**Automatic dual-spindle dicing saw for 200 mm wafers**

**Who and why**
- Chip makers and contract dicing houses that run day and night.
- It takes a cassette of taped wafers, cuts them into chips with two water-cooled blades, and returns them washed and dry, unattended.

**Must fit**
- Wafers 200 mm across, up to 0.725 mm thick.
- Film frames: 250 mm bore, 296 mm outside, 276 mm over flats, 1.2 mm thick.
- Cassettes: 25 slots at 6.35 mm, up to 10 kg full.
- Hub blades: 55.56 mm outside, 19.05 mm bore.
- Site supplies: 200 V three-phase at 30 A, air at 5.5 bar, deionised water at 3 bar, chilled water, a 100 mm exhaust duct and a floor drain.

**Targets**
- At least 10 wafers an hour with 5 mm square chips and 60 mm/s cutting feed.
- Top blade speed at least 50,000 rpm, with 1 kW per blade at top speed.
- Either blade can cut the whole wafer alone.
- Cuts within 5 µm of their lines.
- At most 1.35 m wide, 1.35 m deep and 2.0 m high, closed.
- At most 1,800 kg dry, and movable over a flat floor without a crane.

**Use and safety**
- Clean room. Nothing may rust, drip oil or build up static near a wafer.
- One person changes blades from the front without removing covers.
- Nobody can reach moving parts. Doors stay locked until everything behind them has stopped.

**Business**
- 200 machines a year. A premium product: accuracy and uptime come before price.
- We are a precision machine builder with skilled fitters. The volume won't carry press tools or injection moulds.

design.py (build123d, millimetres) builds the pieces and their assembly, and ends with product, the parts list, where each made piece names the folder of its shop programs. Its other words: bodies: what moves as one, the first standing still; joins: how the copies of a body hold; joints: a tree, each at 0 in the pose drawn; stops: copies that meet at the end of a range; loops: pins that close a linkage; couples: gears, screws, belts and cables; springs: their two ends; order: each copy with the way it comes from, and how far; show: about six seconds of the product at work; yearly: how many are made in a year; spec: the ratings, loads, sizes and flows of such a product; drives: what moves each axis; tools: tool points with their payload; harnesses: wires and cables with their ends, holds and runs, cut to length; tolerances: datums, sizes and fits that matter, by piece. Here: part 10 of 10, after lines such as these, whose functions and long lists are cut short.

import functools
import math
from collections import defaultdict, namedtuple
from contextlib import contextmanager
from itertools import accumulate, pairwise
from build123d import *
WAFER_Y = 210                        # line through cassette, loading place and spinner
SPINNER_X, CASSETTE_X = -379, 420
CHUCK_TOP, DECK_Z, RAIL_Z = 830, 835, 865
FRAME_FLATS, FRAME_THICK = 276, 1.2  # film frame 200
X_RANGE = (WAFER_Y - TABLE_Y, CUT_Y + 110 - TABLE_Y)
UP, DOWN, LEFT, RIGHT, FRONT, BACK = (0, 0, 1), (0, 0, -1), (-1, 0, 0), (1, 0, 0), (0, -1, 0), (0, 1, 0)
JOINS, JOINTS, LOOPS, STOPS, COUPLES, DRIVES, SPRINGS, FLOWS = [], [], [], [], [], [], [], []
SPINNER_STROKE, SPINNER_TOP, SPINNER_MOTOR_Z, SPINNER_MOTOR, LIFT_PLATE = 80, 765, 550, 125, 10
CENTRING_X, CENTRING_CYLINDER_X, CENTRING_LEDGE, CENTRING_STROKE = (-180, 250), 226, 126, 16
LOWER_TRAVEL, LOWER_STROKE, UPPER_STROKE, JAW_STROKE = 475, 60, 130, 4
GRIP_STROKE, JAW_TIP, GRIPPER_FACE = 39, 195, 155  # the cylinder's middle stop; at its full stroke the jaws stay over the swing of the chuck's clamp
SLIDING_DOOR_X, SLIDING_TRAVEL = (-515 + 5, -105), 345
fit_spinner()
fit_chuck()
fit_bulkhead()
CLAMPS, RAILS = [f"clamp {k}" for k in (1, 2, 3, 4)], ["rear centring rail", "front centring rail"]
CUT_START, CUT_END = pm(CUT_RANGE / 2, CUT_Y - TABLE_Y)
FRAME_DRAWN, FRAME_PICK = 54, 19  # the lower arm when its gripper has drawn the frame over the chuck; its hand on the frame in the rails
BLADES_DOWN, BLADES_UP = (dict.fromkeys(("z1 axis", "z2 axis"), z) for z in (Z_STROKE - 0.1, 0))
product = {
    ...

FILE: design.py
    "show": [{"move": {"middle door": SLIDING_TRAVEL, "elevator": 150, "x axis": X_RANGE[0], **dict.fromkeys(CLAMPS, 90)}, "seconds": 0.4},
             {"move": {"lower arm": LOWER_TRAVEL, "lower hand": GRIP_STROKE}, "seconds": 0.5},
             {"move": {"gripper": JAW_STROKE, "lower arm": FRAME_DRAWN}, "seconds": 0.4},
             {"move": {"gripper": 0, "lower arm": FRAME_DRAWN - 14, "lower hand": 0}, "seconds": 0.2},
             {"move": {"lower arm": -SPINNER_X, "lower hand": FRAME_PICK}, "seconds": 0.3},
             {"move": {"lower hand": LOWER_STROKE, **dict.fromkeys(RAILS, CENTRING_STROKE)}, "seconds": 0.2},
             {"move": {"lower hand": 0, **dict.fromkeys(CLAMPS, 0)}, "seconds": 0.2},
             {"move": {"lower arm": 0, "x axis": CUT_START}, "seconds": 0.5},
             {"move": {"y1 axis": 185, "y2 axis": 185, **BLADES_DOWN, "spindle 1": 720, "spindle 2": 720}, "seconds": 0.5},
             {"move": {"x axis": CUT_END, "spindle 1": 2160, "spindle 2": 2160}, "seconds": 0.7, "steady": True},
             {"move": {"x axis": CUT_START, "theta": 90, **BLADES_UP, "spindle 1": 2880, "spindle 2": 2880}, "seconds": 0.4},
             {"move": {"y1 axis": 215, "y2 axis": 215, **BLADES_DOWN, "spindle 1": 3240, "spindle 2": 3240}, "seconds": 0.2},
             {"move": {"x axis": CUT_END, "spindle 1": 4680, "spindle 2": 4680}, "seconds": 0.7, "steady": True},
             {"move": {"y1 axis": 0, "y2 axis": 0, **BLADES_UP, "x axis": X_RANGE[0], "theta": 0, "upper arm": -SPINNER_X}, "seconds": 0.6},
             {"move": {"upper hand": UPPER_STROKE, **dict.fromkeys(CLAMPS, 90)}, "seconds": 0.3},
             {"move": {"upper hand": 0, "spinner lift": SPINNER_STROKE}, "seconds": 0.3},
             {"move": {"upper arm": 0, **dict.fromkeys(CLAMPS + RAILS, 0)}, "seconds": 0.3},
             {"move": {"lower arm": -SPINNER_X, "spinner lift": 0}, "seconds": 0.3},
             {"move": {"upper hand": UPPER_STROKE}, "seconds": 0.2},
             {"move": {"spinner": 1080, "wash nozzle": 60, "elevator": 0, "middle door": 0}, "seconds": 0.6}],
    "spec": {"grams": 1600000,
             "size": [1188, 1179, 1815], "wafer": 200, "rpm": 60000, "volts": 200, "watts": 4500, "bar": 5, "flows": FLOWS,
             "wetted": ["Chuck body-1", "Porous plate-1", "Porous plate-2", "Left trough-1", "Right trough-1", "Bowl floor-1", "Bowl wall-1", "Wash nozzle-1"],
             "mates": [["Chuck body-1", "wafer chuck 200"], ["Spinner table-1", "wafer chuck 200"], ["Blade mount-1", "blade spindle"],
                       ["Left-hand blade mount-1", "blade spindle"], ["Hub blade-1", "hub blade"],
                       ["Centring rail-1", "frame slots 200", [CENTRING_X[0], WAFER_Y, RAIL_Z + FRAME_THICK / 2], list(LEFT)]]},
}
